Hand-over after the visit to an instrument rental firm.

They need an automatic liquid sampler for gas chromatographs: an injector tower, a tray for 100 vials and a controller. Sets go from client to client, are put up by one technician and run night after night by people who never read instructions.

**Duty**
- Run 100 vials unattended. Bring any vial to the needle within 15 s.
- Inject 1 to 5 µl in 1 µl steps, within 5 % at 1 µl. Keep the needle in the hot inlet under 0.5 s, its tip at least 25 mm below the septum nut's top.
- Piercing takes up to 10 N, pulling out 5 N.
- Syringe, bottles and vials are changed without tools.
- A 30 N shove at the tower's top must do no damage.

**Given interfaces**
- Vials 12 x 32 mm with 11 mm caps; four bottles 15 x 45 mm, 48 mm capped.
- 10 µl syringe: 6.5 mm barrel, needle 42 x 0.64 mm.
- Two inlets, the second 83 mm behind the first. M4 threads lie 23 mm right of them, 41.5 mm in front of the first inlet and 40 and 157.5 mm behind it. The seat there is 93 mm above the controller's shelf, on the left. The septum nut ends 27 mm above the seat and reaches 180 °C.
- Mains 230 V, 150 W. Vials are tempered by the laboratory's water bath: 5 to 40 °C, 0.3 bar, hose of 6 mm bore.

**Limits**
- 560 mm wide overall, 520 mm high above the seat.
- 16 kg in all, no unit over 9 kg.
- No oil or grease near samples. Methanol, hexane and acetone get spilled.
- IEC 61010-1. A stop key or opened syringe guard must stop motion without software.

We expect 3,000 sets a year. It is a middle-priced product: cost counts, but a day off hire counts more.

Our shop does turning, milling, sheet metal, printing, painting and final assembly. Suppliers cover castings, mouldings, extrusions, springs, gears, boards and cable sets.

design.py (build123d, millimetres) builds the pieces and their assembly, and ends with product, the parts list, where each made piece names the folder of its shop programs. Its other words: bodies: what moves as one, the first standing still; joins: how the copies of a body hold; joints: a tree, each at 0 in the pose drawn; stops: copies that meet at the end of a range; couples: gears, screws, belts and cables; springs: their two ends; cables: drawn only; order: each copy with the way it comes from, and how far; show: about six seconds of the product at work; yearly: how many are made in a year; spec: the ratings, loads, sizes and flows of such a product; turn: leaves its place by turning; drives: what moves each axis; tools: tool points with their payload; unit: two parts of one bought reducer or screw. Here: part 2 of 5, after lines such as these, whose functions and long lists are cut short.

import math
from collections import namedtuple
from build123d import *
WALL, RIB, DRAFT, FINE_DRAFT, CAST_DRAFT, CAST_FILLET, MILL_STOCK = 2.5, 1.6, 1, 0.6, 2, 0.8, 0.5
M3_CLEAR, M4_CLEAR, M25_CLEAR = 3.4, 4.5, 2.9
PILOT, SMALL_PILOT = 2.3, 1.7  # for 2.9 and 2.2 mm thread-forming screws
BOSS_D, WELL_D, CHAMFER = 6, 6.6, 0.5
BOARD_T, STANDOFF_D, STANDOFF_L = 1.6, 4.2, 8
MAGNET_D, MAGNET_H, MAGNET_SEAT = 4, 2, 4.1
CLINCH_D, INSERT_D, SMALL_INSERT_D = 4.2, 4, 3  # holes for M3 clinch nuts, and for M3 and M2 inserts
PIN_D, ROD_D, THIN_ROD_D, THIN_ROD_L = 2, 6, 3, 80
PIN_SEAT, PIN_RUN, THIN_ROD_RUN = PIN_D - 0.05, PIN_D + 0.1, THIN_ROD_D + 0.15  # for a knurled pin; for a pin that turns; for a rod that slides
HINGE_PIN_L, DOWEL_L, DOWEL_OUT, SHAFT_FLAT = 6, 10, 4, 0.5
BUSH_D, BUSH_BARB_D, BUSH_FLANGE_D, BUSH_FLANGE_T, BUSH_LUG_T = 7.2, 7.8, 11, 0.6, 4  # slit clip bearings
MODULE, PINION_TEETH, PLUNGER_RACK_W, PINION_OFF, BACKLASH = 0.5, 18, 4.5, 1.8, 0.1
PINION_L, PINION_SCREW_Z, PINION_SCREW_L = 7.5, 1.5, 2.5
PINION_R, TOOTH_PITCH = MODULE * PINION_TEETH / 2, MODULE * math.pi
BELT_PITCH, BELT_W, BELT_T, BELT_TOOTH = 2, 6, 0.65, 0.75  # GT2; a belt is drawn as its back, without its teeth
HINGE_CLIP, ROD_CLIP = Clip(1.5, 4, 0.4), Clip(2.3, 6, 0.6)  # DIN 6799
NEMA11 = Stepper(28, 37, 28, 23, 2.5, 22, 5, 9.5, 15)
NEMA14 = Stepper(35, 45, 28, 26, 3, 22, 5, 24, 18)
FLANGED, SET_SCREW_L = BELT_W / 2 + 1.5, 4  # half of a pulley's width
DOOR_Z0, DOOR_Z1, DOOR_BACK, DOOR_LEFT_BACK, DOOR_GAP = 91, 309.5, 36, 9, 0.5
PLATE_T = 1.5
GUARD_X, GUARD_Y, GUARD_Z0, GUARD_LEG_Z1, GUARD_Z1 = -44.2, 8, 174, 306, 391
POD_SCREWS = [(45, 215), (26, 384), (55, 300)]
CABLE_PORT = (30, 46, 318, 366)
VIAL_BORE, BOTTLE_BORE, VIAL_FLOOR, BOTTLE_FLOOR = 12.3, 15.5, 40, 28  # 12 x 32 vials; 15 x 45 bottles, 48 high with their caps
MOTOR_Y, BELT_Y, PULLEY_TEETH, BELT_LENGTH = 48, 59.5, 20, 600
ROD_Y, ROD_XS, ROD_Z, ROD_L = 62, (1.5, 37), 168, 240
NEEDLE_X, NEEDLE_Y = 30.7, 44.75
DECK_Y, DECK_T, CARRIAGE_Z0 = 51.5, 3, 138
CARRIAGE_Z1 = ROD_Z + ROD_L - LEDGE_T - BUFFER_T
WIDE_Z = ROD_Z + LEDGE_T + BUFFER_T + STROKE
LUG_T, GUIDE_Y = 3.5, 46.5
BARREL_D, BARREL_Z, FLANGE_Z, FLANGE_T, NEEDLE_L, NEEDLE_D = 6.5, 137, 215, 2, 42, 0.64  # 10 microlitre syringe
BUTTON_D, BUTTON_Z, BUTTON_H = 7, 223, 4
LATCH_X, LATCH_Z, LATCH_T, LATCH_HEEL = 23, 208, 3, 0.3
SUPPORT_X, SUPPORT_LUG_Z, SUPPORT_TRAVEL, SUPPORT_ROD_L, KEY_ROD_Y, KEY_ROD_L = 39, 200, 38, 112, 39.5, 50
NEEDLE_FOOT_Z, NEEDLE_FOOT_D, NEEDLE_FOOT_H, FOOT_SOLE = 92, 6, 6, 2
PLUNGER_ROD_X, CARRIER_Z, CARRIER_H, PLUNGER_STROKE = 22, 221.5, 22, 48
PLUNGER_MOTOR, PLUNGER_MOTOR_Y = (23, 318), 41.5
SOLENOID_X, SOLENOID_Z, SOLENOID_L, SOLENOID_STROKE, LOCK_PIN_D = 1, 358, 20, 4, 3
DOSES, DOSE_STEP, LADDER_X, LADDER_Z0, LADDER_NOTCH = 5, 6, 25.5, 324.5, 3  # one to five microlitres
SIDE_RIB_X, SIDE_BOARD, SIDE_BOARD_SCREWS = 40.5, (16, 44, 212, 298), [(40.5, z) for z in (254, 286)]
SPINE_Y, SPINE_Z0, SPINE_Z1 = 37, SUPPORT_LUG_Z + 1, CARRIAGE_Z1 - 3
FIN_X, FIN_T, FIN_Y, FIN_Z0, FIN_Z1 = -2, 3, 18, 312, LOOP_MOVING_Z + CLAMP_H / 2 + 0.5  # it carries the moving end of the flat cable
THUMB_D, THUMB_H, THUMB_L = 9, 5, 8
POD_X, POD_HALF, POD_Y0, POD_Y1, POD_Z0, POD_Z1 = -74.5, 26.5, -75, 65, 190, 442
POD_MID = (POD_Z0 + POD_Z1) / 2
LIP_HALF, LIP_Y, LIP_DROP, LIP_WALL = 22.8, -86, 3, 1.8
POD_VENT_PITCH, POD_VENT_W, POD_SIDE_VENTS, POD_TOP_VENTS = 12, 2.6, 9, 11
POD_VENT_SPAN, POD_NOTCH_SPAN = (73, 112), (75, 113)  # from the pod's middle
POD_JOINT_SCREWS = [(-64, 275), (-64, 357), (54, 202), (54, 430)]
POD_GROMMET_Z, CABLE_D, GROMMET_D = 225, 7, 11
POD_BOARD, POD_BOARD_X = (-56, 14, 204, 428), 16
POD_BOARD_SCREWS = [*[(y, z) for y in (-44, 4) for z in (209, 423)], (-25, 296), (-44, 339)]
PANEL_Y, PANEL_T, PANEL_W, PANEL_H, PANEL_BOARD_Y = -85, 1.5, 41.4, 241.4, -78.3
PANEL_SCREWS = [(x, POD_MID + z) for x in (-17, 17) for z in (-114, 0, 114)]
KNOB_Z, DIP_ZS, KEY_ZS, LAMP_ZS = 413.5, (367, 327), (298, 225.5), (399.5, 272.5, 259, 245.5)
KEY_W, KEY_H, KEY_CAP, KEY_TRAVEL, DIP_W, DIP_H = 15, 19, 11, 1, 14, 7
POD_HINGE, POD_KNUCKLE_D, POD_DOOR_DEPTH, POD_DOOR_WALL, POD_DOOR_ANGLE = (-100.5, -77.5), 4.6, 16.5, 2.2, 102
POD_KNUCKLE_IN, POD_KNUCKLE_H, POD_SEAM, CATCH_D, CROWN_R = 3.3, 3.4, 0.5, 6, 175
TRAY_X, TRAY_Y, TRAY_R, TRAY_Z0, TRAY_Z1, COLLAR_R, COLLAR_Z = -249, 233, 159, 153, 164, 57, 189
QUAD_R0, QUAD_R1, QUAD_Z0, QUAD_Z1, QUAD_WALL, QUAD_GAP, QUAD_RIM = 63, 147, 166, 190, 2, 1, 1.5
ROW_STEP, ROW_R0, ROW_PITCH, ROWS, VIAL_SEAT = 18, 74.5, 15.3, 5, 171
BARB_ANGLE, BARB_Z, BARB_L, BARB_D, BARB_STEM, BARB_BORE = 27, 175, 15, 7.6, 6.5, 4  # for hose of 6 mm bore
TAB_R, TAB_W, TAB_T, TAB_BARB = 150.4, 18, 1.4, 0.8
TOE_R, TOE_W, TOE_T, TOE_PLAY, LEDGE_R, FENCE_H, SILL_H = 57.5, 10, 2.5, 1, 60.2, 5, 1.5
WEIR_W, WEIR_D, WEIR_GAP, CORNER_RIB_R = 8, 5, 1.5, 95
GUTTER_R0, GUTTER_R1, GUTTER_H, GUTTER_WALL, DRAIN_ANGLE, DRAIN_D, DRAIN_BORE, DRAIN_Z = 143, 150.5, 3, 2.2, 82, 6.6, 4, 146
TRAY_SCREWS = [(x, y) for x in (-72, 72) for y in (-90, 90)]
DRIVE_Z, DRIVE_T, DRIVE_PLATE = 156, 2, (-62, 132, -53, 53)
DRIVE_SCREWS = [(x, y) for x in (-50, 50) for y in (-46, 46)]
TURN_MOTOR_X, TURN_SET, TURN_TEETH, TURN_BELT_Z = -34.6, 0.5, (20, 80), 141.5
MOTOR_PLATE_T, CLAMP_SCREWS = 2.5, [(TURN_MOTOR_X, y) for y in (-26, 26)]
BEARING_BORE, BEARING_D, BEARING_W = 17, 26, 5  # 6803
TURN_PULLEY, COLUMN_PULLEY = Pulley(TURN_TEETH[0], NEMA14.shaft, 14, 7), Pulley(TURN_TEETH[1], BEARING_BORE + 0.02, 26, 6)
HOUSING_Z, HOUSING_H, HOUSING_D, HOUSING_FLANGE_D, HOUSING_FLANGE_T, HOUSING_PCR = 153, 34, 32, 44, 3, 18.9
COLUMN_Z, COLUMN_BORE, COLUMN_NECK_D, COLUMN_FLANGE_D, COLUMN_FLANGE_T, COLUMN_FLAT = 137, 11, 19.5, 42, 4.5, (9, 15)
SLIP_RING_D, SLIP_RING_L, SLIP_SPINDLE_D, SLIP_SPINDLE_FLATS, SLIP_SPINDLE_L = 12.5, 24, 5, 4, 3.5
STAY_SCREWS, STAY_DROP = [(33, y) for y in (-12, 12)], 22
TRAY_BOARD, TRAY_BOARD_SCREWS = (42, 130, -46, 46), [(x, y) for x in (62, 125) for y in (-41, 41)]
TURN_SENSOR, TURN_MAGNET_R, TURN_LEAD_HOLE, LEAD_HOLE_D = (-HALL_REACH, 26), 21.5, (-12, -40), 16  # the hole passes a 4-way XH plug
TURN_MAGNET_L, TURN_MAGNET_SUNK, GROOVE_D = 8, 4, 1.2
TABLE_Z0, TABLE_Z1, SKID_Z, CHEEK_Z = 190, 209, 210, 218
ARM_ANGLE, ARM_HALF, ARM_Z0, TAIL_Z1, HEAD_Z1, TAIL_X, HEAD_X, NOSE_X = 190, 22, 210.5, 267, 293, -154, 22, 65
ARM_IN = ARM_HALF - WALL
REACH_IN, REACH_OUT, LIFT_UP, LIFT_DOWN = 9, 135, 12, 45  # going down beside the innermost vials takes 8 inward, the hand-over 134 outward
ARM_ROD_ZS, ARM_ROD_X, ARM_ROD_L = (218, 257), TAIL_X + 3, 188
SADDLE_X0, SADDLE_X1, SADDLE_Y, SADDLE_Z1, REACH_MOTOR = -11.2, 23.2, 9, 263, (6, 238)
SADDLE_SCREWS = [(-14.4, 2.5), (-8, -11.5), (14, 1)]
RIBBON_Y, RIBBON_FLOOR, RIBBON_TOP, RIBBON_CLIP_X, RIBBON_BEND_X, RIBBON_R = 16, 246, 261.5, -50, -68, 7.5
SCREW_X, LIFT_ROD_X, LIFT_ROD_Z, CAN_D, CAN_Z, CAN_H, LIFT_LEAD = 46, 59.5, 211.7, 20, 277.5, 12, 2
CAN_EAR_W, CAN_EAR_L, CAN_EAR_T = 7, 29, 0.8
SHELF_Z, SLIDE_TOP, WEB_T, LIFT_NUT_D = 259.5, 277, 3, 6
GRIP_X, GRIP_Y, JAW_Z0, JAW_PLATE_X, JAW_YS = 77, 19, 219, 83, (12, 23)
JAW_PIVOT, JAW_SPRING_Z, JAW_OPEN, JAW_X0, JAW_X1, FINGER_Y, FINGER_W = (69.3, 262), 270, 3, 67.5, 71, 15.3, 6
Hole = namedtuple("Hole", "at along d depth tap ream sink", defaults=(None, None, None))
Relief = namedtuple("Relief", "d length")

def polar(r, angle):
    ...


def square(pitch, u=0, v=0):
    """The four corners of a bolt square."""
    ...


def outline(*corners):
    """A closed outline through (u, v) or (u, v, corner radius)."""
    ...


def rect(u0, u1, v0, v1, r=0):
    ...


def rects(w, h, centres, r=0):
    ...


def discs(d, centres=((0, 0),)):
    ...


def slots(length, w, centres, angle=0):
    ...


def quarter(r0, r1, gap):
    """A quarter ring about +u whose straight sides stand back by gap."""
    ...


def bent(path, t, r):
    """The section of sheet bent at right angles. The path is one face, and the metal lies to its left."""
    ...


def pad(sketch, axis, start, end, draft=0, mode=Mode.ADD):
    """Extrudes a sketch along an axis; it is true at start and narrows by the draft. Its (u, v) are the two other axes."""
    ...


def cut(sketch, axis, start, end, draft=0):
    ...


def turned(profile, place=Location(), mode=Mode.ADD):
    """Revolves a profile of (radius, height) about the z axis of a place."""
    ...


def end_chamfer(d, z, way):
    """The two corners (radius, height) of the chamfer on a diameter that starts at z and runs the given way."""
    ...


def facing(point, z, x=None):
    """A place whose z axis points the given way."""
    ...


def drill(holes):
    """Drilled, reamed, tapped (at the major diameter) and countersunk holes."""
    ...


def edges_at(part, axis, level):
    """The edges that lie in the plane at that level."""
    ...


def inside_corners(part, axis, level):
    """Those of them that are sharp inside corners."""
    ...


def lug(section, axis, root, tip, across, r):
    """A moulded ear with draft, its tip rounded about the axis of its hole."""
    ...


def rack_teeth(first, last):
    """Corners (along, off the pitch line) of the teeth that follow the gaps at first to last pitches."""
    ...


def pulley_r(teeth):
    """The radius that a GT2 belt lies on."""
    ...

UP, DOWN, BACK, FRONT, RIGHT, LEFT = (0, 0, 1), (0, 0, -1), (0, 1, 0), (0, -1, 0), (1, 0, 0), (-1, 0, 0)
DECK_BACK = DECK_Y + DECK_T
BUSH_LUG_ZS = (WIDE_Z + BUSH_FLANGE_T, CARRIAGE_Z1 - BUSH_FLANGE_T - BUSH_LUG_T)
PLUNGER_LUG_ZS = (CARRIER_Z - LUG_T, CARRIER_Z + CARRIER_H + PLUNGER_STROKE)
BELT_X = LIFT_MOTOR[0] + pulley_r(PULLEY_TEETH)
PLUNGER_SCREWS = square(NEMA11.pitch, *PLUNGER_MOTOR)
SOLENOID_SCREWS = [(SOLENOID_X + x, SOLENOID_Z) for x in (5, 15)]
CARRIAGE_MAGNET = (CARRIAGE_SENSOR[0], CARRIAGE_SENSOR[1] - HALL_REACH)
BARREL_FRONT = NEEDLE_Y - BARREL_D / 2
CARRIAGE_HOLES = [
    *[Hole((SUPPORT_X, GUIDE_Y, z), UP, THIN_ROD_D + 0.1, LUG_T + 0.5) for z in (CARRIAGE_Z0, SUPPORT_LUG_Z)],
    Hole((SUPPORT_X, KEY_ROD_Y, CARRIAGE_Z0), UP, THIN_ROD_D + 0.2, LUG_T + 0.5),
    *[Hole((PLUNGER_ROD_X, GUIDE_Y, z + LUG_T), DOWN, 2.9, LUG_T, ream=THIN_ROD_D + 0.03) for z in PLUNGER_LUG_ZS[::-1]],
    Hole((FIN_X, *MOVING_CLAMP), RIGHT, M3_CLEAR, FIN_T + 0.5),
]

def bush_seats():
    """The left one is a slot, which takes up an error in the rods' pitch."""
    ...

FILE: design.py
def make_carriage(drilled=True):
    right = 43.5
    with BuildPart() as carriage:
        pad(outline((24, CARRIAGE_Z0, 1), (right - 1, CARRIAGE_Z0, 1), (right - 1, 180), (right, 184), (right, CARRIAGE_Z1 - 1, 1), (-10.5, CARRIAGE_Z1 - 1, 2),
                    (-10.5, WIDE_Z, 2), (18.5, WIDE_Z, 2), (18.5, LATCH_Z - 4.5, 2), (24, LATCH_Z - 5)), "y", DECK_Y, DECK_BACK)
        # A spine along the right edge carries the needle's thrust from the syringe up to the bushes
        pad(rect(right - WALL, right, SPINE_Z0, SPINE_Z1), "y", DECK_Y, SPINE_Y, FINE_DRAFT)
        fillet(inside_corners(carriage.part, "y", DECK_Y).filter_by(Axis.Z), 1)
        # Back: stiffening ribs, lugs for the bushes, the belt's toothed slot and the home magnet
        pad(rects(2, WIDE_Z - CARRIAGE_Z0 - 16, [(x, (WIDE_Z + CARRIAGE_Z0 + 4) / 2) for x in (26, 40)]), "y", DECK_BACK, ROD_Y - 6.4, CAST_DRAFT)
        for z in BUSH_LUG_ZS:
            for x in ROD_XS:
                add(lug(rect(x - 6.1, x + 6.1, z, z + BUSH_LUG_T), "y", DECK_BACK, ROD_Y + 6, Axis.Z, 5.5))
            cut(bush_seats(), "z", z, z + BUSH_LUG_T)
        pad(rect(BELT_X + BELT_T + 0.1, BELT_X + BELT_T + 2.3, 338, 358) + rect(BELT_X - 3, BELT_X - BELT_TOOTH, 338, 358), "y", DECK_BACK, BELT_Y + BELT_W / 2)
        pad(rects(0.8, 0.7, [(BELT_X - 0.4, 339 + BELT_PITCH * k) for k in range(10)]), "y", DECK_BACK, BELT_Y + BELT_W / 2)
        pad(discs(6.6, [CARRIAGE_MAGNET]), "y", DECK_BACK, 60, DRAFT)
        cut(discs(MAGNET_SEAT, [CARRIAGE_MAGNET]), "y", 60 - MAGNET_H, 60)
        cut(discs(3.6, [CARRIAGE_MAGNET]), "y", DECK_Y, DECK_BACK, DRAFT)
        # Front: the syringe's cradles, flange guide and latch boss
        pad(rects(9.6, WALL, [(NEEDLE_X, z) for z in (150, 192)]), "y", DECK_Y, NEEDLE_Y, FINE_DRAFT)
        pad(rects(11, 2, [(NEEDLE_X + 0.6, z) for z in (FLANGE_Z - 1, FLANGE_Z + FLANGE_T + 1.2)]), "y", DECK_Y, NEEDLE_Y - 2, FINE_DRAFT)
        cut(slots(12, BARREL_D, [(NEEDLE_X, NEEDLE_Y + BARREL_D / 2 - 6)], 90), "z", 145, FLANGE_Z)
        cut(slots(10, 2.4, [(NEEDLE_X, NEEDLE_Y - 3.8)], 90), "z", FLANGE_Z, CARRIER_Z)
        pad(discs(7.4, [(LATCH_X, LATCH_Z)]), "y", DECK_Y, BARREL_FRONT, DRAFT)
        cut(rects(7, 8, [(LATCH_X + 1, LATCH_Z)]), "y", BARREL_FRONT, BARREL_FRONT + LATCH_HEEL)  # the latch bridges from this heel to the barrel
        cut(discs(INSERT_D, [(LATCH_X, LATCH_Z)]), "y", BARREL_FRONT, BARREL_FRONT + LATCH_HEEL + 4)
        cut(discs(M3_CLEAR, [(LATCH_X, LATCH_Z)]), "y", BARREL_FRONT + 4, DECK_Y, DRAFT)
        # Front: lugs for the needle support and the plunger carrier's rod
        for x, y, z, floor in ((SUPPORT_X, KEY_ROD_Y, CARRIAGE_Z0, 0), (SUPPORT_X, GUIDE_Y, SUPPORT_LUG_Z, 0),
                               (PLUNGER_ROD_X, GUIDE_Y, PLUNGER_LUG_ZS[0], 2), (PLUNGER_ROD_X, GUIDE_Y, PLUNGER_LUG_ZS[1], 0)):
            add(lug(rect(x - 3, x + 3, z - floor, z + LUG_T), "y", DECK_Y, y - 3, Axis.Z, 2.7))
        with BuildPart():  # a slide of the mould leaves the flat cable's fin square under its clamp
            pad(rect(FIN_X - 1, FIN_X + FIN_T, FIN_Z0, FIN_Z1), "y", DECK_Y, FIN_Y, FINE_DRAFT)
            cut(rect(FIN_X - 2, FIN_X, FIN_Z0, FIN_Z1), "y", DECK_Y, FIN_Y)
        # Front: seats of the plunger motor, the solenoid and the sensor board
        pad(discs(6, PLUNGER_SCREWS), "y", DECK_Y, PLUNGER_MOTOR_Y, FINE_DRAFT)
        cut(discs(M25_CLEAR + 0.2, PLUNGER_SCREWS) + discs(2.6, SOLENOID_SCREWS), "y", PLUNGER_MOTOR_Y, DECK_BACK, FINE_DRAFT)
        for _, z in SIDE_BOARD_SCREWS:  # flat where the board lies, with all of the draft on the outside
            with BuildPart():
                pad(rect(SIDE_RIB_X - 1, right, z - 4, z + 4), "y", DECK_Y, SPINE_Y, FINE_DRAFT)
                cut(rect(SIDE_RIB_X - 2, SIDE_RIB_X, z - 5, z + 5), "y", DECK_Y, SPINE_Y)
        cut(discs(SMALL_INSERT_D, SIDE_BOARD_SCREWS), "x", SIDE_RIB_X, right)
        if drilled:
            drill(CARRIAGE_HOLES)
    return carriage.part


CARRIER_BACK, CARRIER_FRONT, LOOP_H = DECK_Y - 0.2, NEEDLE_Y - 8.75, 7
CARRIER_MAGNET = (33, CARRIER_Z + 16)


def button_loop():
    """The thumb screw presses the plunger's button against its back."""
    return discs(BUTTON_D + 0.3, [(NEEDLE_X, NEEDLE_Y - 0.15)])


def make_plunger_carrier():
    """The solenoid's pin enters the ladder above the rack, and holds the plunger at its dose, or down, against the inlet's pressure."""
    pitch_x, top = PLUNGER_MOTOR[0] + PINION_R, CARRIER_Z + CARRIER_H
    teeth = [(pitch_x - h, PLUNGER_MOTOR[1] + s) for s, h in rack_teeth(-34, 3)]
    root, back, face = teeth[0][0], pitch_x + 3.8, NEEDLE_Y + BUTTON_D / 2 + 0.1
    ladder_top, notches = SOLENOID_Z - LOCK_PIN_D / 2 - 0.5, [(LADDER_X, SOLENOID_Z - DOSE_STEP * k) for k in range(1, DOSES + 1)]
    with BuildPart() as carrier:
        pad(rect(PLUNGER_ROD_X - 3, 36.4, CARRIER_Z, top), "y", CARRIER_BACK, face)
        pad(outline((back, top), (back, LADDER_Z0 + 0.5), (root, LADDER_Z0 + 0.5), *teeth[::-1], (root, top)), "y", CARRIER_BACK, CARRIER_BACK - PLUNGER_RACK_W)
        pad(rect(LADDER_X, back, LADDER_Z0, ladder_top) - rects(2 * LADDER_NOTCH, LOCK_PIN_D + 0.5, notches), "y", CARRIER_BACK, GUIDE_Y - LOCK_PIN_D / 2, FINE_DRAFT)
        for z in (CARRIER_Z, top - LUG_T):  # it slides on the rod by these lugs
            pad(outline((PLUNGER_ROD_X - 3, face), (PLUNGER_ROD_X - 3, GUIDE_Y - 3, 2.9), (PLUNGER_ROD_X + 3, GUIDE_Y - 3, 2.9), (PLUNGER_ROD_X + 3, face)), "z", z, z + LUG_T)
        cut(discs(THIN_ROD_RUN, [(PLUNGER_ROD_X, GUIDE_Y)]), "z", CARRIER_Z, top)
        add(lug(rect(NEEDLE_X - 5.3, NEEDLE_X + 5.3, CARRIER_Z, CARRIER_Z + LOOP_H), "y", face, CARRIER_FRONT, Axis.Z, 2))
        cut(button_loop(), "z", CARRIER_Z, CARRIER_Z + LOOP_H)
        cut(discs(INSERT_D, [(NEEDLE_X, CARRIER_Z + LOOP_H / 2)]), "y", CARRIER_FRONT, NEEDLE_Y)
        pad(discs(6.4, [CARRIER_MAGNET]), "y", face, face - 3, DRAFT)
        cut(discs(MAGNET_SEAT, [CARRIER_MAGNET]), "y", face - 3, face - 3 + MAGNET_H)
    return carrier.part


PINION_BORE, PINION_TIP = NEMA11.shaft + 0.02, PINION_R + MODULE
PINION_HOLE = Hole((-PINION_TIP, 0, PINION_SCREW_Z), RIGHT, 1.6, PINION_TIP, tap=2)


def make_pinion():
    """Involute, 20 degrees. It slips onto the motor's shaft, and a set screw beside the rack's track bears on the shaft's flat."""
    base_r, tip_r, root_r = PINION_R * math.cos(math.radians(20)), PINION_TIP, PINION_R - 1.25 * MODULE

    def half_angle(r):
        involute = lambda a: math.tan(a) - a
        return math.degrees(math.pi / 2 / PINION_TEETH + involute(math.radians(20)) - involute(math.acos(min(base_r / r, 1))))

    with BuildPart() as pinion:
        with BuildSketch():
            with BuildLine():
                for middle in (360 * k / PINION_TEETH for k in range(PINION_TEETH)):
                    rise, fall = ([polar(r, middle + side * half_angle(r)) for r in (root_r, base_r, PINION_R + 0.1, tip_r)] for side in (-1, 1))
                    for flank in (rise, fall):
                        Line(*flank[:2])
                        ThreePointArc(*flank[1:])
                    Line(rise[3], fall[3])
                    Line(fall[0], polar(root_r, middle + 360 / PINION_TEETH - half_angle(root_r)))
            make_face()
        extrude(amount=PINION_L)
        cut(discs(PINION_BORE), "z", 0, PINION_L)
        drill([PINION_HOLE])
    return pinion.part


THUMB_THREAD, THUMB_RELIEF = 3, Relief(2.3, 1.5)
THUMB_PROFILE = [*end_chamfer(THUMB_THREAD, -THUMB_L, 1), (THUMB_THREAD / 2, 0), (THUMB_D / 2, 0)]


def make_thumb_screw():
    """Its head is knurled."""
    with BuildPart() as screw:
        turned([(0, -THUMB_L), *THUMB_PROFILE, *end_chamfer(THUMB_D, THUMB_H, -1)[::-1], (0, THUMB_H)])
        cut(discs(THUMB_THREAD) - discs(THUMB_RELIEF.d), "z", 0, -THUMB_RELIEF.length)
    return screw.part


def make_syringe_latch():
    """Swings over the barrel; the thumb screw clamps it."""
    with BuildPart() as latch:
        pad(outline((-4, -4, 3.5), (12, -4, 1.5), (12, 6, 1.5), (5, 6, 1), (5, 4, 0.6), (-4, 4, 3.5)), "z", 0, LATCH_T)
        cut(discs(M3_CLEAR), "z", 0, LATCH_T)
    return latch.part


FOOT_RODS = [(SUPPORT_X - NEEDLE_X, y - NEEDLE_Y) for y in (GUIDE_Y, KEY_ROD_Y)]
FOOT_TOP = CARRIAGE_Z0 - SUPPORT_TRAVEL - NEEDLE_FOOT_Z
ROD_CLIP_Z = CARRIAGE_Z0 + LUG_T


def make_needle_foot():
    """Lands on the vial's cap or the inlet. Its two rods keep it from turning, and the needle's tip never leaves its bore."""
    (x, y0), (_, y1) = FOOT_RODS
    with BuildPart() as foot:
        pad(discs(NEEDLE_FOOT_D) + slots(y0 - y1 + 6, 6, [(x, (y0 + y1) / 2)], 90) + outline((0, -2), (x, y1), (x, y0), (0, 2)), "z", 0, 3)
        pad(discs(NEEDLE_FOOT_D - 1), "z", 3, NEEDLE_FOOT_H, DRAFT)
        pad(discs(5.8, FOOT_RODS), "z", 3, FOOT_TOP, DRAFT)
        turned([(0, 0), (0.5, 0), (0.5, NEEDLE_FOOT_H - 2), (1.5, NEEDLE_FOOT_H), (0, NEEDLE_FOOT_H)], mode=Mode.SUBTRACT)
        cut(discs(THIN_ROD_D + 0.1, FOOT_RODS), "z", FOOT_SOLE, FOOT_TOP)
    return foot.part


def ring(outer, bore, height):
    with BuildPart() as part:
        pad(discs(outer) - discs(bore), "z", 0, height)
    return part.part


Spring = namedtuple("Spring", "wire outer coils free fitted")
SUPPORT_SPRING = Spring(0.4, 4.8, 36, 72, SUPPORT_LUG_Z - ROD_CLIP_Z - ROD_CLIP.t)
JAW_SPRING = Spring(0.4, 4.4, 10, 17, JAW_PLATE_X - JAW_X1)


def make_support_spring():
    return ring(SUPPORT_SPRING.outer, SUPPORT_SPRING.outer - 2 * SUPPORT_SPRING.wire, SUPPORT_SPRING.fitted)


def board(extent, screws, hole_d):
    """A bare board, in the two coordinates that its extent (u0, u1, v0, v1) and its screws are given in."""
    with BuildPart() as laminate:
        pad(rect(*extent) - discs(hole_d, screws) if screws else rect(*extent), "z", 0, BOARD_T)
    return laminate.part


def flipped(extent, screws):
    """The same seen from the other side: u runs the other way."""
    return (-extent[1], -extent[0], *extent[2:]), [(-u, v) for u, v in screws]


def make_carriage_board():
    return board(*flipped(SIDE_BOARD, SIDE_BOARD_SCREWS), 2.4)


# ---------------------------------------------------------------- electronics pod

POD_IN, LIP_IN = POD_HALF - WALL, LIP_HALF - LIP_WALL
LIP_Z0, LIP_Z1 = POD_Z0 + LIP_DROP, POD_Z1 - LIP_DROP


def both_ends(y0, y1, span, r=0):
    """A rectangle above the pod's middle and its twin below."""
    return rects(y1 - y0, span[1] - span[0], [((y0 + y1) / 2, POD_MID + way * sum(span) / 2) for way in (-1, 1)], r)


def pod_side_vents():
    centres = [(-50 + POD_VENT_PITCH * k, POD_MID + way * sum(POD_VENT_SPAN) / 2) for k in range(POD_SIDE_VENTS) for way in (-1, 1)]
    clear = [c for c in centres if all(abs(c[0] - y) > 6 or abs(c[1] - z) > 25 for y, z in POD_SCREWS)]
    return slots(POD_VENT_SPAN[1] - POD_VENT_SPAN[0], POD_VENT_W, clear, 90)


def pod_top_grooves(side):
    return slots(17, POD_VENT_W + 1, [(side * 14, -66 + POD_VENT_PITCH * k) for k in range(POD_TOP_VENTS)])


def pod_mouth():
    return rect(LIP_Y - 1, POD_Y0 + 3, LIP_Z0 + LIP_WALL, LIP_Z1 - LIP_WALL)


def pod_seam():
    """Each half steps back here, which leaves a groove along their joint."""
    y, z0, z1, r = POD_Y1 - POD_SEAM, POD_Z0 + POD_SEAM, POD_Z1 - POD_SEAM, 4 - POD_SEAM
    return rect(POD_Y0, POD_Y1 + 1, POD_Z0 - 1, POD_Z1 + 1) - outline((POD_Y0, z0), (y, z0, r), (y, z1, r), (POD_Y0, z1))


def pod_half(side):
    """What the halves share; side is 1 for the right and -1 for the left one."""
    with BuildPart() as half:
        pad(outline((POD_Y0, POD_Z0), (POD_Y1, POD_Z0, 4), (POD_Y1, POD_Z1, 4), (POD_Y0, POD_Z1)), "x", 0, side * POD_HALF, FINE_DRAFT)
        fillet(edges_at(half, "x", side * POD_HALF).filter_by(lambda e: e.center().Y > POD_Y0 + 1), 2.5)
        pad(rect(LIP_Y, POD_Y0 + 2, LIP_Z0, LIP_Z1), "x", 0, side * LIP_HALF, FINE_DRAFT)
        cut(rect(POD_Y0 + WALL, POD_Y1 - WALL, POD_Z0 + WALL, POD_Z1 - WALL, 1.5), "x", 0, side * POD_IN, FINE_DRAFT)
        pad(both_ends(POD_Y0 + 2, -63.5, (POD_NOTCH_SPAN[0] - 2, POD_NOTCH_SPAN[1] + 2)), "x", side * POD_IN, side * LIP_IN)
        cut(pod_mouth(), "x", 0, side * LIP_IN, FINE_DRAFT)
        cut(both_ends(POD_Y0 - 1, -66, POD_NOTCH_SPAN), "x", side * POD_HALF, side * LIP_HALF, CAST_DRAFT)  # finger notches
        cut(both_ends(POD_Y0 - 4, POD_Y0, (61, 76)) + both_ends(POD_Y0 - 4, POD_Y0, (107, 112)), "x", side * LIP_HALF, side * LIP_IN)  # hinge slots, for either hand
        pad(both_ends(LIP_Y + 3, POD_Y0 - 2, (87, 88.5)) + both_ends(LIP_Y + 3, POD_Y0 - 2, (98, 99.5)), "x", side * LIP_HALF, side * (LIP_HALF + 0.4))
        cut(pod_side_vents(), "x", side * POD_HALF, side * POD_IN)
        cut(pod_top_grooves(side), "z", POD_Z1, POD_Z1 - 1.2)
        cut(pod_seam(), "x", 0, side * POD_SEAM)
        # The panel's lugs; the panel board lies between them and four ribs
        pad(rects(PANEL_BOARD_Y - PANEL_Y - PANEL_T, 7, [((PANEL_BOARD_Y + PANEL_Y + PANEL_T) / 2, z) for x, z in PANEL_SCREWS if x > 0]), "x", side * LIP_IN, side * 13.5, FINE_DRAFT)
        cut(discs(INSERT_D, [s for s in PANEL_SCREWS if s[0] * side > 0]), "y", PANEL_Y, PANEL_BOARD_Y)
        pad(rects(RIB, 8, [(PANEL_BOARD_Y + BOARD_T + 0.1 + RIB / 2, POD_MID + z) for z in (-92, -18, 18, 92)]), "x", side * LIP_IN, side * 17)
        cut(discs(GROMMET_D, [(0, POD_GROMMET_Z)]), "y", POD_Y1 - 4, POD_Y1)
    return half.part


def make_pod_right():
    with BuildPart() as half:
        add(pod_half(1))
        pad(discs(BOSS_D, POD_JOINT_SCREWS), "x", POD_IN, 0, FINE_DRAFT)
        cut(discs(PILOT, POD_JOINT_SCREWS), "x", 0, 17, FINE_DRAFT)
        pad(discs(BOSS_D, POD_BOARD_SCREWS), "x", POD_IN, POD_BOARD_X, DRAFT)
        cut(discs(PILOT, POD_BOARD_SCREWS), "x", POD_BOARD_X, POD_IN + 0.5)
        pad(discs(7, POD_SCREWS), "x", POD_HALF, GUARD_X - POD_X, DRAFT)  # they reach through the shell to the guard
        cut(discs(M3_CLEAR, POD_SCREWS) + rect(*CABLE_PORT, 5), "x", POD_IN, GUARD_X - POD_X)
    return half.part


def screw_wells(centres, axis, outside):
    """Sunk seats for the screws that draw two halves together; outside is the level of the half's outer face."""
    way = math.copysign(1, outside)
    pad(discs(WELL_D + 3.4, centres), axis, outside - way * (WALL - 0.2), 0, FINE_DRAFT)
    cut(discs(WELL_D, centres), axis, outside, way * WALL, FINE_DRAFT)
    cut(discs(M3_CLEAR, centres), axis, way * WALL, 0)


POD_KNUCKLE_ZS = (POD_Z0 + POD_KNUCKLE_IN, POD_Z1 - POD_KNUCKLE_IN - POD_KNUCKLE_H)
POD_PIN_ZS = (POD_Z0 + POD_KNUCKLE_IN - DOOR_GAP / 2, POD_Z1 - POD_KNUCKLE_IN + DOOR_GAP / 2)


def make_pod_left():
    hinge, r = (POD_HINGE[0] - POD_X, POD_HINGE[1]), POD_KNUCKLE_D / 2
    with BuildPart() as half:
        add(pod_half(-1))
        screw_wells(POD_JOINT_SCREWS, "x", -POD_HALF)
        for z in POD_KNUCKLE_ZS:
            pad(outline((-LIP_IN - 0.3, hinge[1] - r), (hinge[0] - r, hinge[1] - r, r - 0.05), (hinge[0] - r, hinge[1] + r, r - 0.05), (hinge[0], POD_Y0 + 0.6), (-LIP_IN - 0.3, POD_Y0 + 0.6)),
                "z", z, z + POD_KNUCKLE_H)
            cut(discs(PIN_RUN, [hinge]), "z", z, z + POD_KNUCKLE_H)
    return half.part


DOOR_X0, DOOR_X1, DOOR_REAR = POD_X - POD_HALF - POD_HINGE[0], POD_X + POD_HALF - POD_HINGE[0], 2
DOOR_MID, DOOR_FACE = POD_X - POD_HINGE[0], DOOR_REAR - POD_DOOR_DEPTH
POD_CATCHES, POD_CATCH_Y = [(DOOR_MID + x, z) for x, z in PANEL_SCREWS if x > 0], DOOR_FACE + 2.5  # three magnets hold on the panel screws' heads
POD_DOOR_LUG = POD_KNUCKLE_IN - DOOR_GAP


def door_crown(inset):
    """The front is an arc, seen from above."""
    return discs(2 * (CROWN_R - inset), [(DOOR_MID, DOOR_FACE + CROWN_R)])


def make_pod_door():
    """About its hinge, shut."""
    wall = POD_DOOR_WALL
    front_corners = lambda part: [e for e in part.edges() if e.length > POD_HALF * 4 and e.center().Y < DOOR_REAR - 1 and abs(e.center().X - DOOR_MID) > 1]
    with BuildPart() as door:
        pad(rect(DOOR_X0, DOOR_X1, POD_Z0, POD_Z1), "y", DOOR_REAR, DOOR_FACE - 1, FINE_DRAFT)
        pad(door_crown(0), "z", POD_Z0, POD_Z1, mode=Mode.INTERSECT)
        fillet(front_corners(door), 5)
        fillet([e for e in door.edges() if abs(e.center().Z - POD_MID) > 120 and e.center().Y < DOOR_REAR - 1], 1.5)
        with BuildPart(mode=Mode.SUBTRACT) as room:
            pad(rect(DOOR_X0 + wall, DOOR_X1 - wall, POD_Z0 + wall, POD_Z1 - wall), "y", DOOR_REAR, DOOR_FACE, FINE_DRAFT)
            pad(door_crown(wall), "z", POD_Z0, POD_Z1, mode=Mode.INTERSECT)
            fillet(front_corners(room), 5 - wall)
        for z, way in ((POD_Z0, 1), (POD_Z1, -1)):  # hinge
            inner = z + way * POD_DOOR_LUG
            cut(rect(-3, 4.5, inner, inner + way * 4.4), "y", DOOR_REAR, -3.2)
            pad(discs(POD_KNUCKLE_D), "z", z + way * 0.1, inner)
            pad(rect(1, POD_KNUCKLE_D / 2, DOOR_FACE + 2 * wall, 0), "z", z + way * 1, inner)
            cut(discs(PIN_RUN), "z", z, inner)
        pad(rects(1.5, RIB, [(DOOR_X0 + wall, POD_MID + way * z) for way in (-1, 1) for z in (70, 82, 94, 106)]), "y", DOOR_FACE + 4, DOOR_REAR - 0.5)
        pad(rects(RIB, 34, [(DOOR_X1 - 1.4, POD_MID + way * sum(POD_NOTCH_SPAN) / 2) for way in (-1, 1)]), "y", DOOR_REAR, DOOR_REAR + 6, DRAFT)  # finger tabs
        pad(discs(CATCH_D + 2.4, POD_CATCHES), "y", DOOR_FACE + wall, POD_CATCH_Y + MAGNET_H, DRAFT)
        cut(discs(CATCH_D + 0.1, POD_CATCHES), "y", POD_CATCH_Y, POD_CATCH_Y + MAGNET_H)
        pad(discs(2.5, [(DOOR_MID - 18, POD_MID)]), "y", DOOR_FACE + wall, DOOR_FACE + wall + 2, 10)  # pip
        keys = [(DOOR_MID, z) for z in KEY_ZS]
        cut(rects(KEY_CAP + 7, KEY_CAP + 7, keys), "y", DOOR_FACE, DOOR_FACE + 1.2, 45)
        cut(rects(KEY_CAP + 3, KEY_CAP + 3, keys) + discs(6.5, [(DOOR_MID, z) for z in LAMP_ZS[1:]]), "y", DOOR_FACE, DOOR_FACE + wall + 1)
        cut(discs(22, [(DOOR_MID, KNOB_Z)]), "y", DOOR_FACE + wall + 1, DOOR_FACE + wall - 0.4)  # room for the rotary switch
    return door.part


def make_switch_panel():
    """u across, v the height."""
    with BuildPart() as panel:
        with BuildSketch():
            add(rects(PANEL_W, PANEL_H, [(0, POD_MID)], 1.5))
            for opening in (discs(M3_CLEAR, PANEL_SCREWS), discs(6.5, [(0, z) for z in LAMP_ZS]), rects(DIP_W, DIP_H, [(0, z) for z in DIP_ZS]),
                            rects(KEY_W + 0.4, KEY_H + 0.4, [(0, z) for z in KEY_ZS]), discs(12.4, [(0, KNOB_Z)]), rect(0, 8.2, KNOB_Z - 1.6, KNOB_Z + 1.6)):
                add(opening, mode=Mode.SUBTRACT)
        extrude(amount=PANEL_T)
    return panel.part


PANEL_BOARD = (-20.7, 20.7, LIP_Z0 + LIP_WALL + 0.4, LIP_Z1 - LIP_WALL - 0.4)


def make_panel_board():
    return board(PANEL_BOARD, [], 0)


def make_tower_board():
    return board(*flipped(POD_BOARD, POD_BOARD_SCREWS), 3.2)


# ---------------------------------------------------------------- tray

TRAY_DECK = TRAY_Z1 - WALL
QUARTERS = (0, 90, 180, 270)
DRAIN_AT = polar((GUTTER_R0 + GUTTER_R1) / 2, DRAIN_ANGLE)

TAB_SLOT_R, TAB_SLOT_W, LEDGE_Z = TAB_R - TAB_BARB - 0.4, TAB_W + 0.6, QUAD_Z0 + TOE_T + TOE_PLAY


def all_quarters(sketch):
    return sum((Rot(0, 0, angle) * sketch for angle in QUARTERS), Sketch())


def gutter(wall=0):
    """It lies under the quadrants' outer edge, and passes inside the tabs' slots."""
    clear = GUTTER_WALL - wall
    return discs(2 * (GUTTER_R1 + wall)) - discs(2 * (GUTTER_R0 - wall)) - all_quarters(rect(TAB_SLOT_R - clear, TRAY_R, -TAB_SLOT_W / 2 - clear, TAB_SLOT_W / 2 + clear))


def toe_windows():
    return all_quarters(rect(COLLAR_R - 4, LEDGE_R, -TOE_W / 2 - 1, TOE_W / 2 + 1))


def make_tray_base():
    fence, top = QUAD_R0 - 0.1, TRAY_Z1 + FENCE_H
    with BuildPart() as base:
        turned([(TRAY_R, TRAY_Z0), (TRAY_R - 0.3, TRAY_Z1, 1.5), (COLLAR_R + 0.3, TRAY_Z1), (COLLAR_R, COLLAR_Z), (COLLAR_R - 1.9, COLLAR_Z),
                (COLLAR_R - 2.2, TRAY_DECK), (TRAY_R - WALL - 0.2, TRAY_DECK), (TRAY_R - WALL, TRAY_Z0)])
        for angle in range(15, 360, 30):  # ribs; they stop short of the drive plate and the well's lip
            inner = 146 if angle in (15, 345) else 110 if angle in (45, 315) else 86
            pad(Rot(0, 0, angle) * rect(inner, TRAY_R - 1.5, -RIB / 2, RIB / 2), "z", TRAY_DECK, TRAY_Z0, FINE_DRAFT)
        pad(discs(BOSS_D + 1, TRAY_SCREWS), "z", TRAY_DECK, TRAY_Z0, DRAFT)
        pad(discs(2 * INSERT_D, DRIVE_SCREWS), "z", TRAY_DECK, DRIVE_Z + DRIVE_T, DRAFT)
        cut(discs(PILOT, TRAY_SCREWS) + discs(INSERT_D, DRIVE_SCREWS), "z", TRAY_Z0, TRAY_Z1 - 1.3)
        # Fences with a lead-in place the quadrants; each one's toe passes over a sill and under a ledge of the collar
        turned([(fence - 2.2, TRAY_Z1), (fence, TRAY_Z1), (fence - 0.3, top - 1.5), (fence - 1.1, top), (fence - 2.1, top)])
        pad(all_quarters(Rot(0, 0, 45) * rect(QUAD_R0 - 1.5, GUTTER_R0 - 1, 0.1 - QUAD_GAP, QUAD_GAP - 0.1)), "z", TRAY_Z1, top, 4)
        cut(all_quarters(rect(LEDGE_R - 0.5, QUAD_R0, -TOE_W / 2 - 2, TOE_W / 2 + 2)), "z", top, TRAY_Z1 + SILL_H, 5)
        pad(toe_windows() - discs(2 * COLLAR_R - 2), "z", LEDGE_Z, LEDGE_Z + 2)
        cut(toe_windows(), "z", TRAY_DECK, LEDGE_Z)
        # A gutter takes condensate and spills to a spigot for 6 mm hose, which hangs clear of the brackets
        pad(gutter(GUTTER_WALL), "z", TRAY_DECK, TRAY_DECK - GUTTER_H)
        pad(discs(DRAIN_D, [DRAIN_AT]), "z", TRAY_DECK - GUTTER_H, DRAIN_Z, DRAFT)
        cut(gutter(), "z", TRAY_Z1, TRAY_Z1 - GUTTER_H)
        cut(discs(DRAIN_BORE, [DRAIN_AT]), "z", TRAY_Z1 - GUTTER_H, DRAIN_Z, FINE_DRAFT)
        cut(all_quarters(rect(TAB_SLOT_R, TAB_R + TAB_T, -TAB_SLOT_W / 2, TAB_SLOT_W / 2)), "z", TRAY_DECK, TRAY_Z1)  # a slot for each quadrant's tab
        for off in (-37, -20, 20, 37):  # blind sight notches
            cut(all_quarters(Rot(0, 0, off) * rect(151.5, 154.5, -5, 5)), "z", TRAY_Z1 - 1.2, TRAY_Z1)
    return base.part


ROW_ANGLES = [ROW_STEP * (k - (ROWS - 1) / 2) for k in range(ROWS)]
VIALS = [polar(ROW_R0 + ROW_PITCH * k, a) for a in ROW_ANGLES for k in range(ROWS)]
BARB_ANGLES, BARB_PAD = (-BARB_ANGLE, BARB_ANGLE), 2.5  # the pad reaches so many degrees to each side
BARB_PLACES = [Rot(0, 0, angle) for angle in BARB_ANGLES]
BARB_AXIS = facing((QUAD_R1, 0, BARB_Z), RIGHT)
BARB_BORES = [Hole((*polar(QUAD_R1 + BARB_L, angle), BARB_Z), (*polar(-1, angle), 0), BARB_BORE, BARB_L + QUAD_WALL + 0.5) for angle in BARB_ANGLES]


def barb_profile():
    crests = [(d / 2, BARB_L - 3.2 * k) for k in (3, 2, 1) for d in (BARB_STEM, BARB_D)]
    return [(0, -1), (BARB_STEM / 2, -1), *crests, (BARB_STEM / 2, BARB_L), (0, BARB_L)]


def make_quadrant(drilled=True):
    """Hollow for a bath's water. Each row of pockets is a baffle from floor to deck, open at one end, so that the water winds past all five."""
    wall, deck, under, r = QUAD_WALL, QUAD_Z1 - QUAD_WALL, VIAL_SEAT - QUAD_WALL, VIAL_BORE / 2
    first, last, inner, outer, end = ROW_R0, ROW_R0 + ROW_PITCH * (ROWS - 1), QUAD_R0 + 1.2, QUAD_R1 - 1.2, r + 1.5
    with BuildPart() as quadrant:
        pad(quarter(QUAD_R0, QUAD_R1, QUAD_GAP), "z", QUAD_Z0, QUAD_Z1 + QUAD_RIM, DRAFT)
        cut(quarter(QUAD_R0 + wall, QUAD_R1 - wall - 0.5, QUAD_GAP + wall), "z", QUAD_Z1 + QUAD_RIM, QUAD_Z1)
        cut(quarter(QUAD_R0 + wall, QUAD_R1 - wall, QUAD_GAP + wall), "z", QUAD_Z0, deck, DRAFT)
        with BuildPart(mode=Mode.PRIVATE) as row:
            for k in range(ROWS):
                turned([(0, under), (r + 1.75, under), (r + 2.05, deck), (0, deck)], Pos(first + ROW_PITCH * k, 0, 0))
            pad(rect(first, last, -3.6, 3.6), "z", deck, under, FINE_DRAFT)  # it fills the creases between the cups
            pad(rect(first - end, last + end, -ROW_PITCH, ROW_PITCH), "z", deck, under, FINE_DRAFT, Mode.INTERSECT)
        with BuildPart(mode=Mode.PRIVATE) as pocket:
            turned([(0, VIAL_SEAT), (r, VIAL_SEAT), (r + 0.2, QUAD_Z1 - 1), (r + 1.1, QUAD_Z1), (0, QUAD_Z1)])
        for k, angle in enumerate(ROW_ANGLES):  # the rib under each row is welded to the floor, and stays it against the bath's pressure
            place, open_inside = Rot(0, 0, angle), k % 2
            tie = (last, outer) if open_inside else (inner, first)
            rib = (first - r, outer) if open_inside else (CORNER_RIB_R if k in (0, ROWS - 1) else inner, last + r)
            add(place * row.part)
            pad(place * rect(*tie, -2.5, 2.5), "z", deck, under, DRAFT)
            pad(place * rect(*rib, -wall / 2, wall / 2), "z", under, QUAD_Z0, DRAFT)
        for side in (-1, 1):  # the two inner corner pockets are tied to the side walls
            pad(Rot(0, 0, side * 45) * rects(8, 5, [(ROW_R0 - 1, -side * (QUAD_GAP + 3.8))]), "z", deck, under, FINE_DRAFT)
        pad(outline((TOE_R, QUAD_Z0), (inner, QUAD_Z0), (inner, QUAD_Z0 + TOE_T), (TOE_R + 1, QUAD_Z0 + TOE_T), (TOE_R, QUAD_Z0 + TOE_T - 1)), "y", -TOE_W / 2, TOE_W / 2)
        with Locations(*VIALS):
            add(pocket.part, mode=Mode.SUBTRACT)
        for place in BARB_PLACES:  # the barbs are one with the wall, which has its draft the other way under each of them
            land = outline((outer, QUAD_Z0), (QUAD_R1, QUAD_Z0), (QUAD_R1 + 0.1, BARB_Z), (outer, BARB_Z))
            revolve((place * Rot(0, 0, -BARB_PAD) * Plane.XZ.location * land).faces(), Axis.Z, 2 * BARB_PAD)
            turned(barb_profile(), place * BARB_AXIS)
        if drilled:
            drill(BARB_BORES)
    return quadrant.part


TAB_TIP, TAB_CATCH, TAB_ROOT, QUAD_FLOOR_R = TRAY_DECK - 3, TRAY_DECK - 0.2, 172.4, QUAD_R1 + 2


def make_quadrant_floor():
    """Hot-plate welded under the quadrant; its tab hangs from a loop, and snaps into the base. The water leaves over a weir, and so drives the air out."""
    rim, out, top, mouth = QUAD_FLOOR_R, TAB_R + TAB_T, TAB_ROOT + RIB, QUAD_R1 - QUAD_WALL - 0.2
    weir = rect(mouth - WEIR_D - RIB, mouth, -WEIR_W / 2 - RIB, WEIR_W / 2 + RIB) - rect(mouth - WEIR_D, QUAD_R1, -WEIR_W / 2, WEIR_W / 2)
    with BuildPart() as floor:
        pad(quarter(QUAD_R0, rim, QUAD_GAP), "z", TRAY_Z1, QUAD_Z0)
        pad(quarter(QUAD_R1 + 0.1, rim, QUAD_GAP), "z", QUAD_Z0, QUAD_Z0 + 4.5, CAST_DRAFT)
        pad(outline((QUAD_R1 + 0.1, TRAY_Z1), (rim, TRAY_Z1), (rim + 0.1, TAB_ROOT), (TAB_R - 0.15, TAB_ROOT), (TAB_R, TAB_TIP), (out - 0.5, TAB_TIP), (out + TAB_BARB, TAB_CATCH - 0.5),
                    (out + TAB_BARB, TAB_CATCH), (out, TAB_CATCH), (out - 0.15, top, 1), (QUAD_R1 + 0.3, top, 1)), "y", -TAB_W / 2, TAB_W / 2)
        for angle in (-BARB_ANGLE, BARB_ANGLE):
            pad(Rot(0, 0, angle) * weir, "z", QUAD_Z0, QUAD_Z1 - QUAD_WALL - WEIR_GAP, DRAFT)
    return floor.part


HOUSING_SCREWS = [polar(HOUSING_PCR, a) for a in (0, 120, 240)]
TURN_SCREWS, DRIVE_TOP = square(NEMA14.pitch, TURN_MOTOR_X, 0), DRIVE_Z + DRIVE_T
DRIVE_HOLES = [Hole((x, y, DRIVE_Z), UP, M25_CLEAR, DRIVE_T + 1) for x, y in HOUSING_SCREWS]


def make_drive_plate(drilled=True):
    """Its slots tension the arm's belt."""
    with BuildPart() as plate:
        with BuildSketch(Plane.XY.offset(DRIVE_Z)):
            add(rect(*DRIVE_PLATE, 5))
            for opening in (discs(HOUSING_D + 0.2), discs(20, [(TURN_MOTOR_X, 0)]), slots(M3_CLEAR + 2 * TURN_SET, M3_CLEAR, CLAMP_SCREWS),
                            discs(M3_CLEAR, DRIVE_SCREWS), discs(STANDOFF_D, TRAY_BOARD_SCREWS + STAY_SCREWS), discs(CLINCH_D, [TURN_SENSOR]), discs(LEAD_HOLE_D, [TURN_LEAD_HOLE])):
                add(opening, mode=Mode.SUBTRACT)
        extrude(amount=DRIVE_T)
        if drilled:
            drill(DRIVE_HOLES)
    return plate.part


MOTOR_PLATE_HOLES = [Hole((x, y, DRIVE_TOP), UP, M3_CLEAR, MOTOR_PLATE_T + 1, sink=6.8) for x, y in TURN_SCREWS]


def make_motor_plate(drilled=True):
    """Carries the turn motor. Its two screws lie clear of the pulleys, and are tightened when the belt is taut."""
    with BuildPart() as plate:
        with BuildSketch(Plane.XY.offset(DRIVE_TOP)):
            add(rects(NEMA14.side, NEMA14.side, [(TURN_MOTOR_X, 0)], 3) + slots(2 * CLAMP_SCREWS[1][1] + 14, 14, [(TURN_MOTOR_X, 0)], 90))
            add(discs(NEMA14.pilot + 0.2, [(TURN_MOTOR_X, 0)]) + discs(CLINCH_D, CLAMP_SCREWS), mode=Mode.SUBTRACT)
        extrude(amount=MOTOR_PLATE_T)
        if drilled:
            drill(MOTOR_PLATE_HOLES)
    return plate.part


STAY_Z = DRIVE_TOP - STAY_DROP - PLATE_T


def make_slip_ring_stay():
    """Its fork keeps the slip ring's spindle from turning, and lets it float."""
    (x, y0), (_, y1) = STAY_SCREWS
    with BuildPart() as stay:
        pad(outline((-5, -6, 2), (10, -6), (x, y0 - 5, 4), (x + 5, y0 - 5, 3), (x + 5, y1 + 5, 3), (x, y1 + 5, 4), (10, 6), (-5, 6, 2)), "z", STAY_Z, STAY_Z + PLATE_T)
        cut(slots(14, SLIP_SPINDLE_FLATS + 0.2, [(-3.5, 0)]) + discs(M3_CLEAR, STAY_SCREWS), "z", STAY_Z, STAY_Z + PLATE_T)
    return stay.part


HOUSING_HOLES = [Hole((x, y, 0), UP, M25_CLEAR, HOUSING_FLANGE_T) for x, y in HOUSING_SCREWS]
HOUSING_BORE, HOUSING_SEAT = 24, BEARING_D - 0.01
HOUSING_PROFILE = [*end_chamfer(HOUSING_D, HOUSING_H, -1), (HOUSING_D / 2, HOUSING_FLANGE_T), (HOUSING_FLANGE_D / 2, HOUSING_FLANGE_T), (HOUSING_FLANGE_D / 2, 0)]


def bearing_seat(z, way):
    """From the housing's face at z inward."""
    r = HOUSING_SEAT / 2
    return [(r + CHAMFER, z), (r, z + way * CHAMFER), (r, z + way * BEARING_W), (HOUSING_BORE / 2, z + way * BEARING_W)]


def make_bearing_housing():
    with BuildPart() as housing:
        turned([*HOUSING_PROFILE, *bearing_seat(0, 1), *bearing_seat(HOUSING_H, -1)[::-1]])
        drill(HOUSING_HOLES)
    return housing.part


COLUMN_L = TABLE_Z1 - WALL - COLUMN_Z
COLUMN_SHOULDER, COLUMN_SEAT = HOUSING_Z + HOUSING_H - COLUMN_Z, BEARING_BORE - 0.01
COLUMN_HOLES = [Hole((x, y, COLUMN_L), DOWN, M3_CLEAR, COLUMN_FLANGE_T + 0.5) for x, y in SADDLE_SCREWS]
COLUMN_SOCKET, COLUMN_FLAT_Y = Hole((0, 0, 0), UP, SLIP_RING_D + 0.1, SLIP_RING_L), BEARING_BORE / 2 - SHAFT_FLAT
COLUMN_PROFILE = [*end_chamfer(COLUMN_SEAT, 0, 1), (COLUMN_SEAT / 2, COLUMN_SHOULDER), (COLUMN_NECK_D / 2, COLUMN_SHOULDER), (COLUMN_NECK_D / 2, COLUMN_L - COLUMN_FLANGE_T),
                  (COLUMN_FLANGE_D / 2, COLUMN_L - COLUMN_FLANGE_T), (COLUMN_FLANGE_D / 2, COLUMN_L)]


def make_arm_column():
    """It slips through both 6803 bearings, which lie between its shoulder and the pulley. The flat clocks the pulley, and with it the home magnet."""
    with BuildPart() as column:
        turned([(COLUMN_BORE / 2, 0), *COLUMN_PROFILE, (COLUMN_BORE / 2, COLUMN_L)])
        cut(rect(-BEARING_BORE / 2, BEARING_BORE / 2, *COLUMN_FLAT), "y", COLUMN_FLAT_Y, BEARING_BORE)
        drill([COLUMN_SOCKET, *COLUMN_HOLES])
    return column.part


WHEEL_R, WHEEL_HUB_Z, WHEEL_TOP = pulley_r(COLUMN_PULLEY.teeth), -FLANGED - COLUMN_PULLEY.hub_h, TURN_BELT_Z - HOUSING_Z
WHEEL_GROOVES = [360 * k / COLUMN_PULLEY.teeth for k in range(COLUMN_PULLEY.teeth)]
GROOVE_R, INDEX_HOLE = WHEEL_R - BELT_TOOTH + GROOVE_D / 2, polar(TURN_MAGNET_R, ARM_ANGLE)
WHEEL_PROFILE = [(COLUMN_NECK_D / 2, WHEEL_TOP), (COLUMN_NECK_D / 2, WHEEL_HUB_Z), (COLUMN_PULLEY.hub / 2, WHEEL_HUB_Z), (COLUMN_PULLEY.hub / 2, -FLANGED), (WHEEL_R, -FLANGED)]
WHEEL_HOLES = [Hole((COLUMN_PULLEY.hub / 2, 0, (WHEEL_HUB_Z - FLANGED) / 2), LEFT, 2.5, 8, tap=3), Hole((*INDEX_HOLE, -FLANGED), UP, MAGNET_SEAT, TURN_MAGNET_SUNK)]


def wheel_bore(z, way):
    """From the pulley's face at z inward."""
    r = COLUMN_PULLEY.bore / 2
    return [(r + 0.3, z), (r, z + way * 0.3)]


def make_column_pulley():
    """Turned from GT2 toothed bar, with no flanges, so that its belt slips on and off. Its shoulder bears on the bearing's inner ring; the home magnet's seat lies inside the teeth's roots."""
    with BuildPart() as wheel:
        turned([*WHEEL_PROFILE, (WHEEL_R, FLANGED), *wheel_bore(FLANGED, -1), *wheel_bore(WHEEL_TOP, 1)[::-1]])
        cut(discs(GROOVE_D, [polar(GROOVE_R, angle) for angle in WHEEL_GROOVES]), "z", -FLANGED, FLANGED)
        drill(WHEEL_HOLES)
    return wheel.part


def make_turntable():
    gap = ARM_HALF + 0.6
    with BuildPart() as table:
        pad(discs(2 * COLLAR_R), "z", TABLE_Z0, CHEEK_Z, DRAFT)
        cut(rect(-70, 70, -gap - 0.2, gap + 0.2), "z", CHEEK_Z, SKID_Z, DRAFT)
        cut(rect(-70, 70, 1 - ARM_IN, ARM_IN - 1), "z", SKID_Z, TABLE_Z1)  # an arm that is leaned on lands on the two skids
        with BuildPart(mode=Mode.SUBTRACT):
            pad(discs(2 * (COLLAR_R - WALL)), "z", TABLE_Z0, CHEEK_Z - WALL, DRAFT)
            cut(rect(-70, 70, -gap - WALL - 0.2, gap + WALL + 0.2), "z", CHEEK_Z, TABLE_Z1 - WALL, DRAFT)
        pad(discs(COLUMN_FLANGE_D + 3.4) - discs(COLUMN_FLANGE_D + 0.2), "z", TABLE_Z1 - WALL, TABLE_Z1 - WALL - 2)  # centres it on the column
        cut(discs(COLUMN_BORE + 3) + discs(M3_CLEAR, SADDLE_SCREWS), "z", TABLE_Z1 - WALL, TABLE_Z1)
    return table.part


REACH_SCREWS = square(NEMA11.pitch, *REACH_MOTOR)
SADDLE_HOLES = [
    *[Hole((SADDLE_X0, 0, z), RIGHT, BUSH_D - 0.2, SADDLE_X1 - SADDLE_X0 + 2, ream=BUSH_D) for z in ARM_ROD_ZS],  # in line through both ears
    *[Hole((x, SADDLE_Y + PLATE_T, z), FRONT, M25_CLEAR, PLATE_T + 1) for x, z in REACH_SCREWS],
    Hole((REACH_MOTOR[0], SADDLE_Y + PLATE_T, REACH_MOTOR[1]), FRONT, NEMA11.pilot - 0.2, PLATE_T + 1, ream=NEMA11.pilot + 0.02),
]


def make_saddle(drilled=True):
    """Stands inside the arm: the arm's rods slide through its two ears, and its web carries the reach motor. The bushes' seats and the motor's are reamed in one jig."""
    web, ear_z = SADDLE_Y + PLATE_T, TABLE_Z1 + 2 * PLATE_T
    with BuildPart() as saddle:
        pad(bent([(SADDLE_X1, -7.5), (SADDLE_X1, web), (SADDLE_X0, web), (SADDLE_X0, -7.5)], PLATE_T, PLATE_T), "z", ear_z + 0.5, SADDLE_Z1)
        pad(bent([(-16, TABLE_Z1), (web, TABLE_Z1), (web, ear_z + 1)], PLATE_T, PLATE_T), "x", SADDLE_X0 + 3, SADDLE_X1 - 3)
        pad(rect(SADDLE_X0 - 8, SADDLE_X0 + 3, -16, 7.5), "z", TABLE_Z1, TABLE_Z1 + PLATE_T)
        cut(slots(13, 9, [(0.5, -2)], 90) + discs(CLINCH_D, SADDLE_SCREWS), "z", TABLE_Z1, TABLE_Z1 + PLATE_T)
        cut(rect(-10, 0.5, REACH_MOTOR[1] - 6, REACH_MOTOR[1] + 6, 1.5), "x", SADDLE_X0, SADDLE_X1)  # the wells of the arm's screws enter these notches at the ends of the reach
        cut(discs(NEMA11.pilot - 1, [REACH_MOTOR]) + rect(7, 16, RIBBON_TOP - 2, SADDLE_Z1 + 2, 1.5), "y", SADDLE_Y, web)  # the head's ribbon crosses in the notch
        if drilled:
            drill(SADDLE_HOLES)
    return saddle.part


FRONT_STOP, REAR_STOP, STOP_T = SADDLE_X1 + BUSH_FLANGE_T + REACH_IN, SADDLE_X0 - BUSH_FLANGE_T - REACH_OUT, 2


def arm_outline(inset, r):
    """The arm from the side, inset from its skin; the room inside is open under the tail, whose end passes over the saddle's foot."""
    sill = ARM_Z0 + inset
    low = [(FRONT_STOP, sill), (FRONT_STOP, ARM_Z0 - 2), (TAIL_X - 1, ARM_Z0 - 2), (TAIL_X - 1, sill), (TAIL_X + inset, sill)] if inset else [(TAIL_X, ARM_Z0, r)]
    return outline((TAIL_X + inset, TAIL_Z1 - inset, r), (HEAD_X + inset, TAIL_Z1 - inset, 3 + inset), (HEAD_X + inset, HEAD_Z1 - inset, r),
                   (NOSE_X - inset, HEAD_Z1 - inset, r), (NOSE_X - inset, ARM_Z0 + inset, r), *low)


def gripper_slot():
    return rect(NOSE_X - WALL - 0.5, NOSE_X + 1, SHELF_Z - LIFT_DOWN, SLIDE_TOP + LIFT_UP)


def arm_half(side):
    """What the halves share; side is 1 for the left (+y) and -1 for the right one."""
    inside, floor, roof = side * ARM_IN, SHELF_Z - LIFT_DOWN, SLIDE_TOP + LIFT_UP
    with BuildPart() as half:
        pad(arm_outline(0, 3.5), "y", 0, side * ARM_HALF, FINE_DRAFT)
        fillet(edges_at(half, "y", side * ARM_HALF), 2.5)
        cut(arm_outline(WALL, 1), "y", 0, inside, FINE_DRAFT)
        # Seats of the lift's motor, screw and guide rod
        pad(rects(CAN_EAR_W + 3.6, 4.6, [(SCREW_X, CAN_Z + 0.4)]) + rects(15, 2.2, [(SCREW_X, CAN_Z + 8)]), "y", inside, 0, FINE_DRAFT)
        cut(rects(CAN_EAR_W + 0.2, CAN_EAR_T + 0.2, [(SCREW_X, CAN_Z + CAN_EAR_T / 2 + 0.1)]), "y", 0, side * (CAN_EAR_L / 2 + 0.5))  # the motor's ears keep it from turning
        pad(rect(SCREW_X - 3, SCREW_X + 3, CAN_Z + CAN_H - 0.2, HEAD_Z1 - 1.5), "y", inside, 0, FINE_DRAFT)
        pad(rect(LIFT_ROD_X - 3, NOSE_X - 1.5, ARM_Z0 + 1.5, floor) + rect(LIFT_ROD_X - 3, NOSE_X - 1.5, roof, HEAD_Z1 - 1.5), "y", inside, 0, FINE_DRAFT)
        cut(discs(CAN_D, [(SCREW_X, 0)]), "z", CAN_Z, CAN_Z + CAN_H)
        cut(discs(6.2, [(SCREW_X, 0)]), "z", CAN_Z - 2, CAN_Z)
        cut(discs(THIN_ROD_D, [(LIFT_ROD_X, 0)]), "z", LIFT_ROD_Z, LIFT_ROD_Z + THIN_ROD_L)
        cut(gripper_slot(), "y", 0, side * (WEB_T / 2 + 0.3))
    return half.part
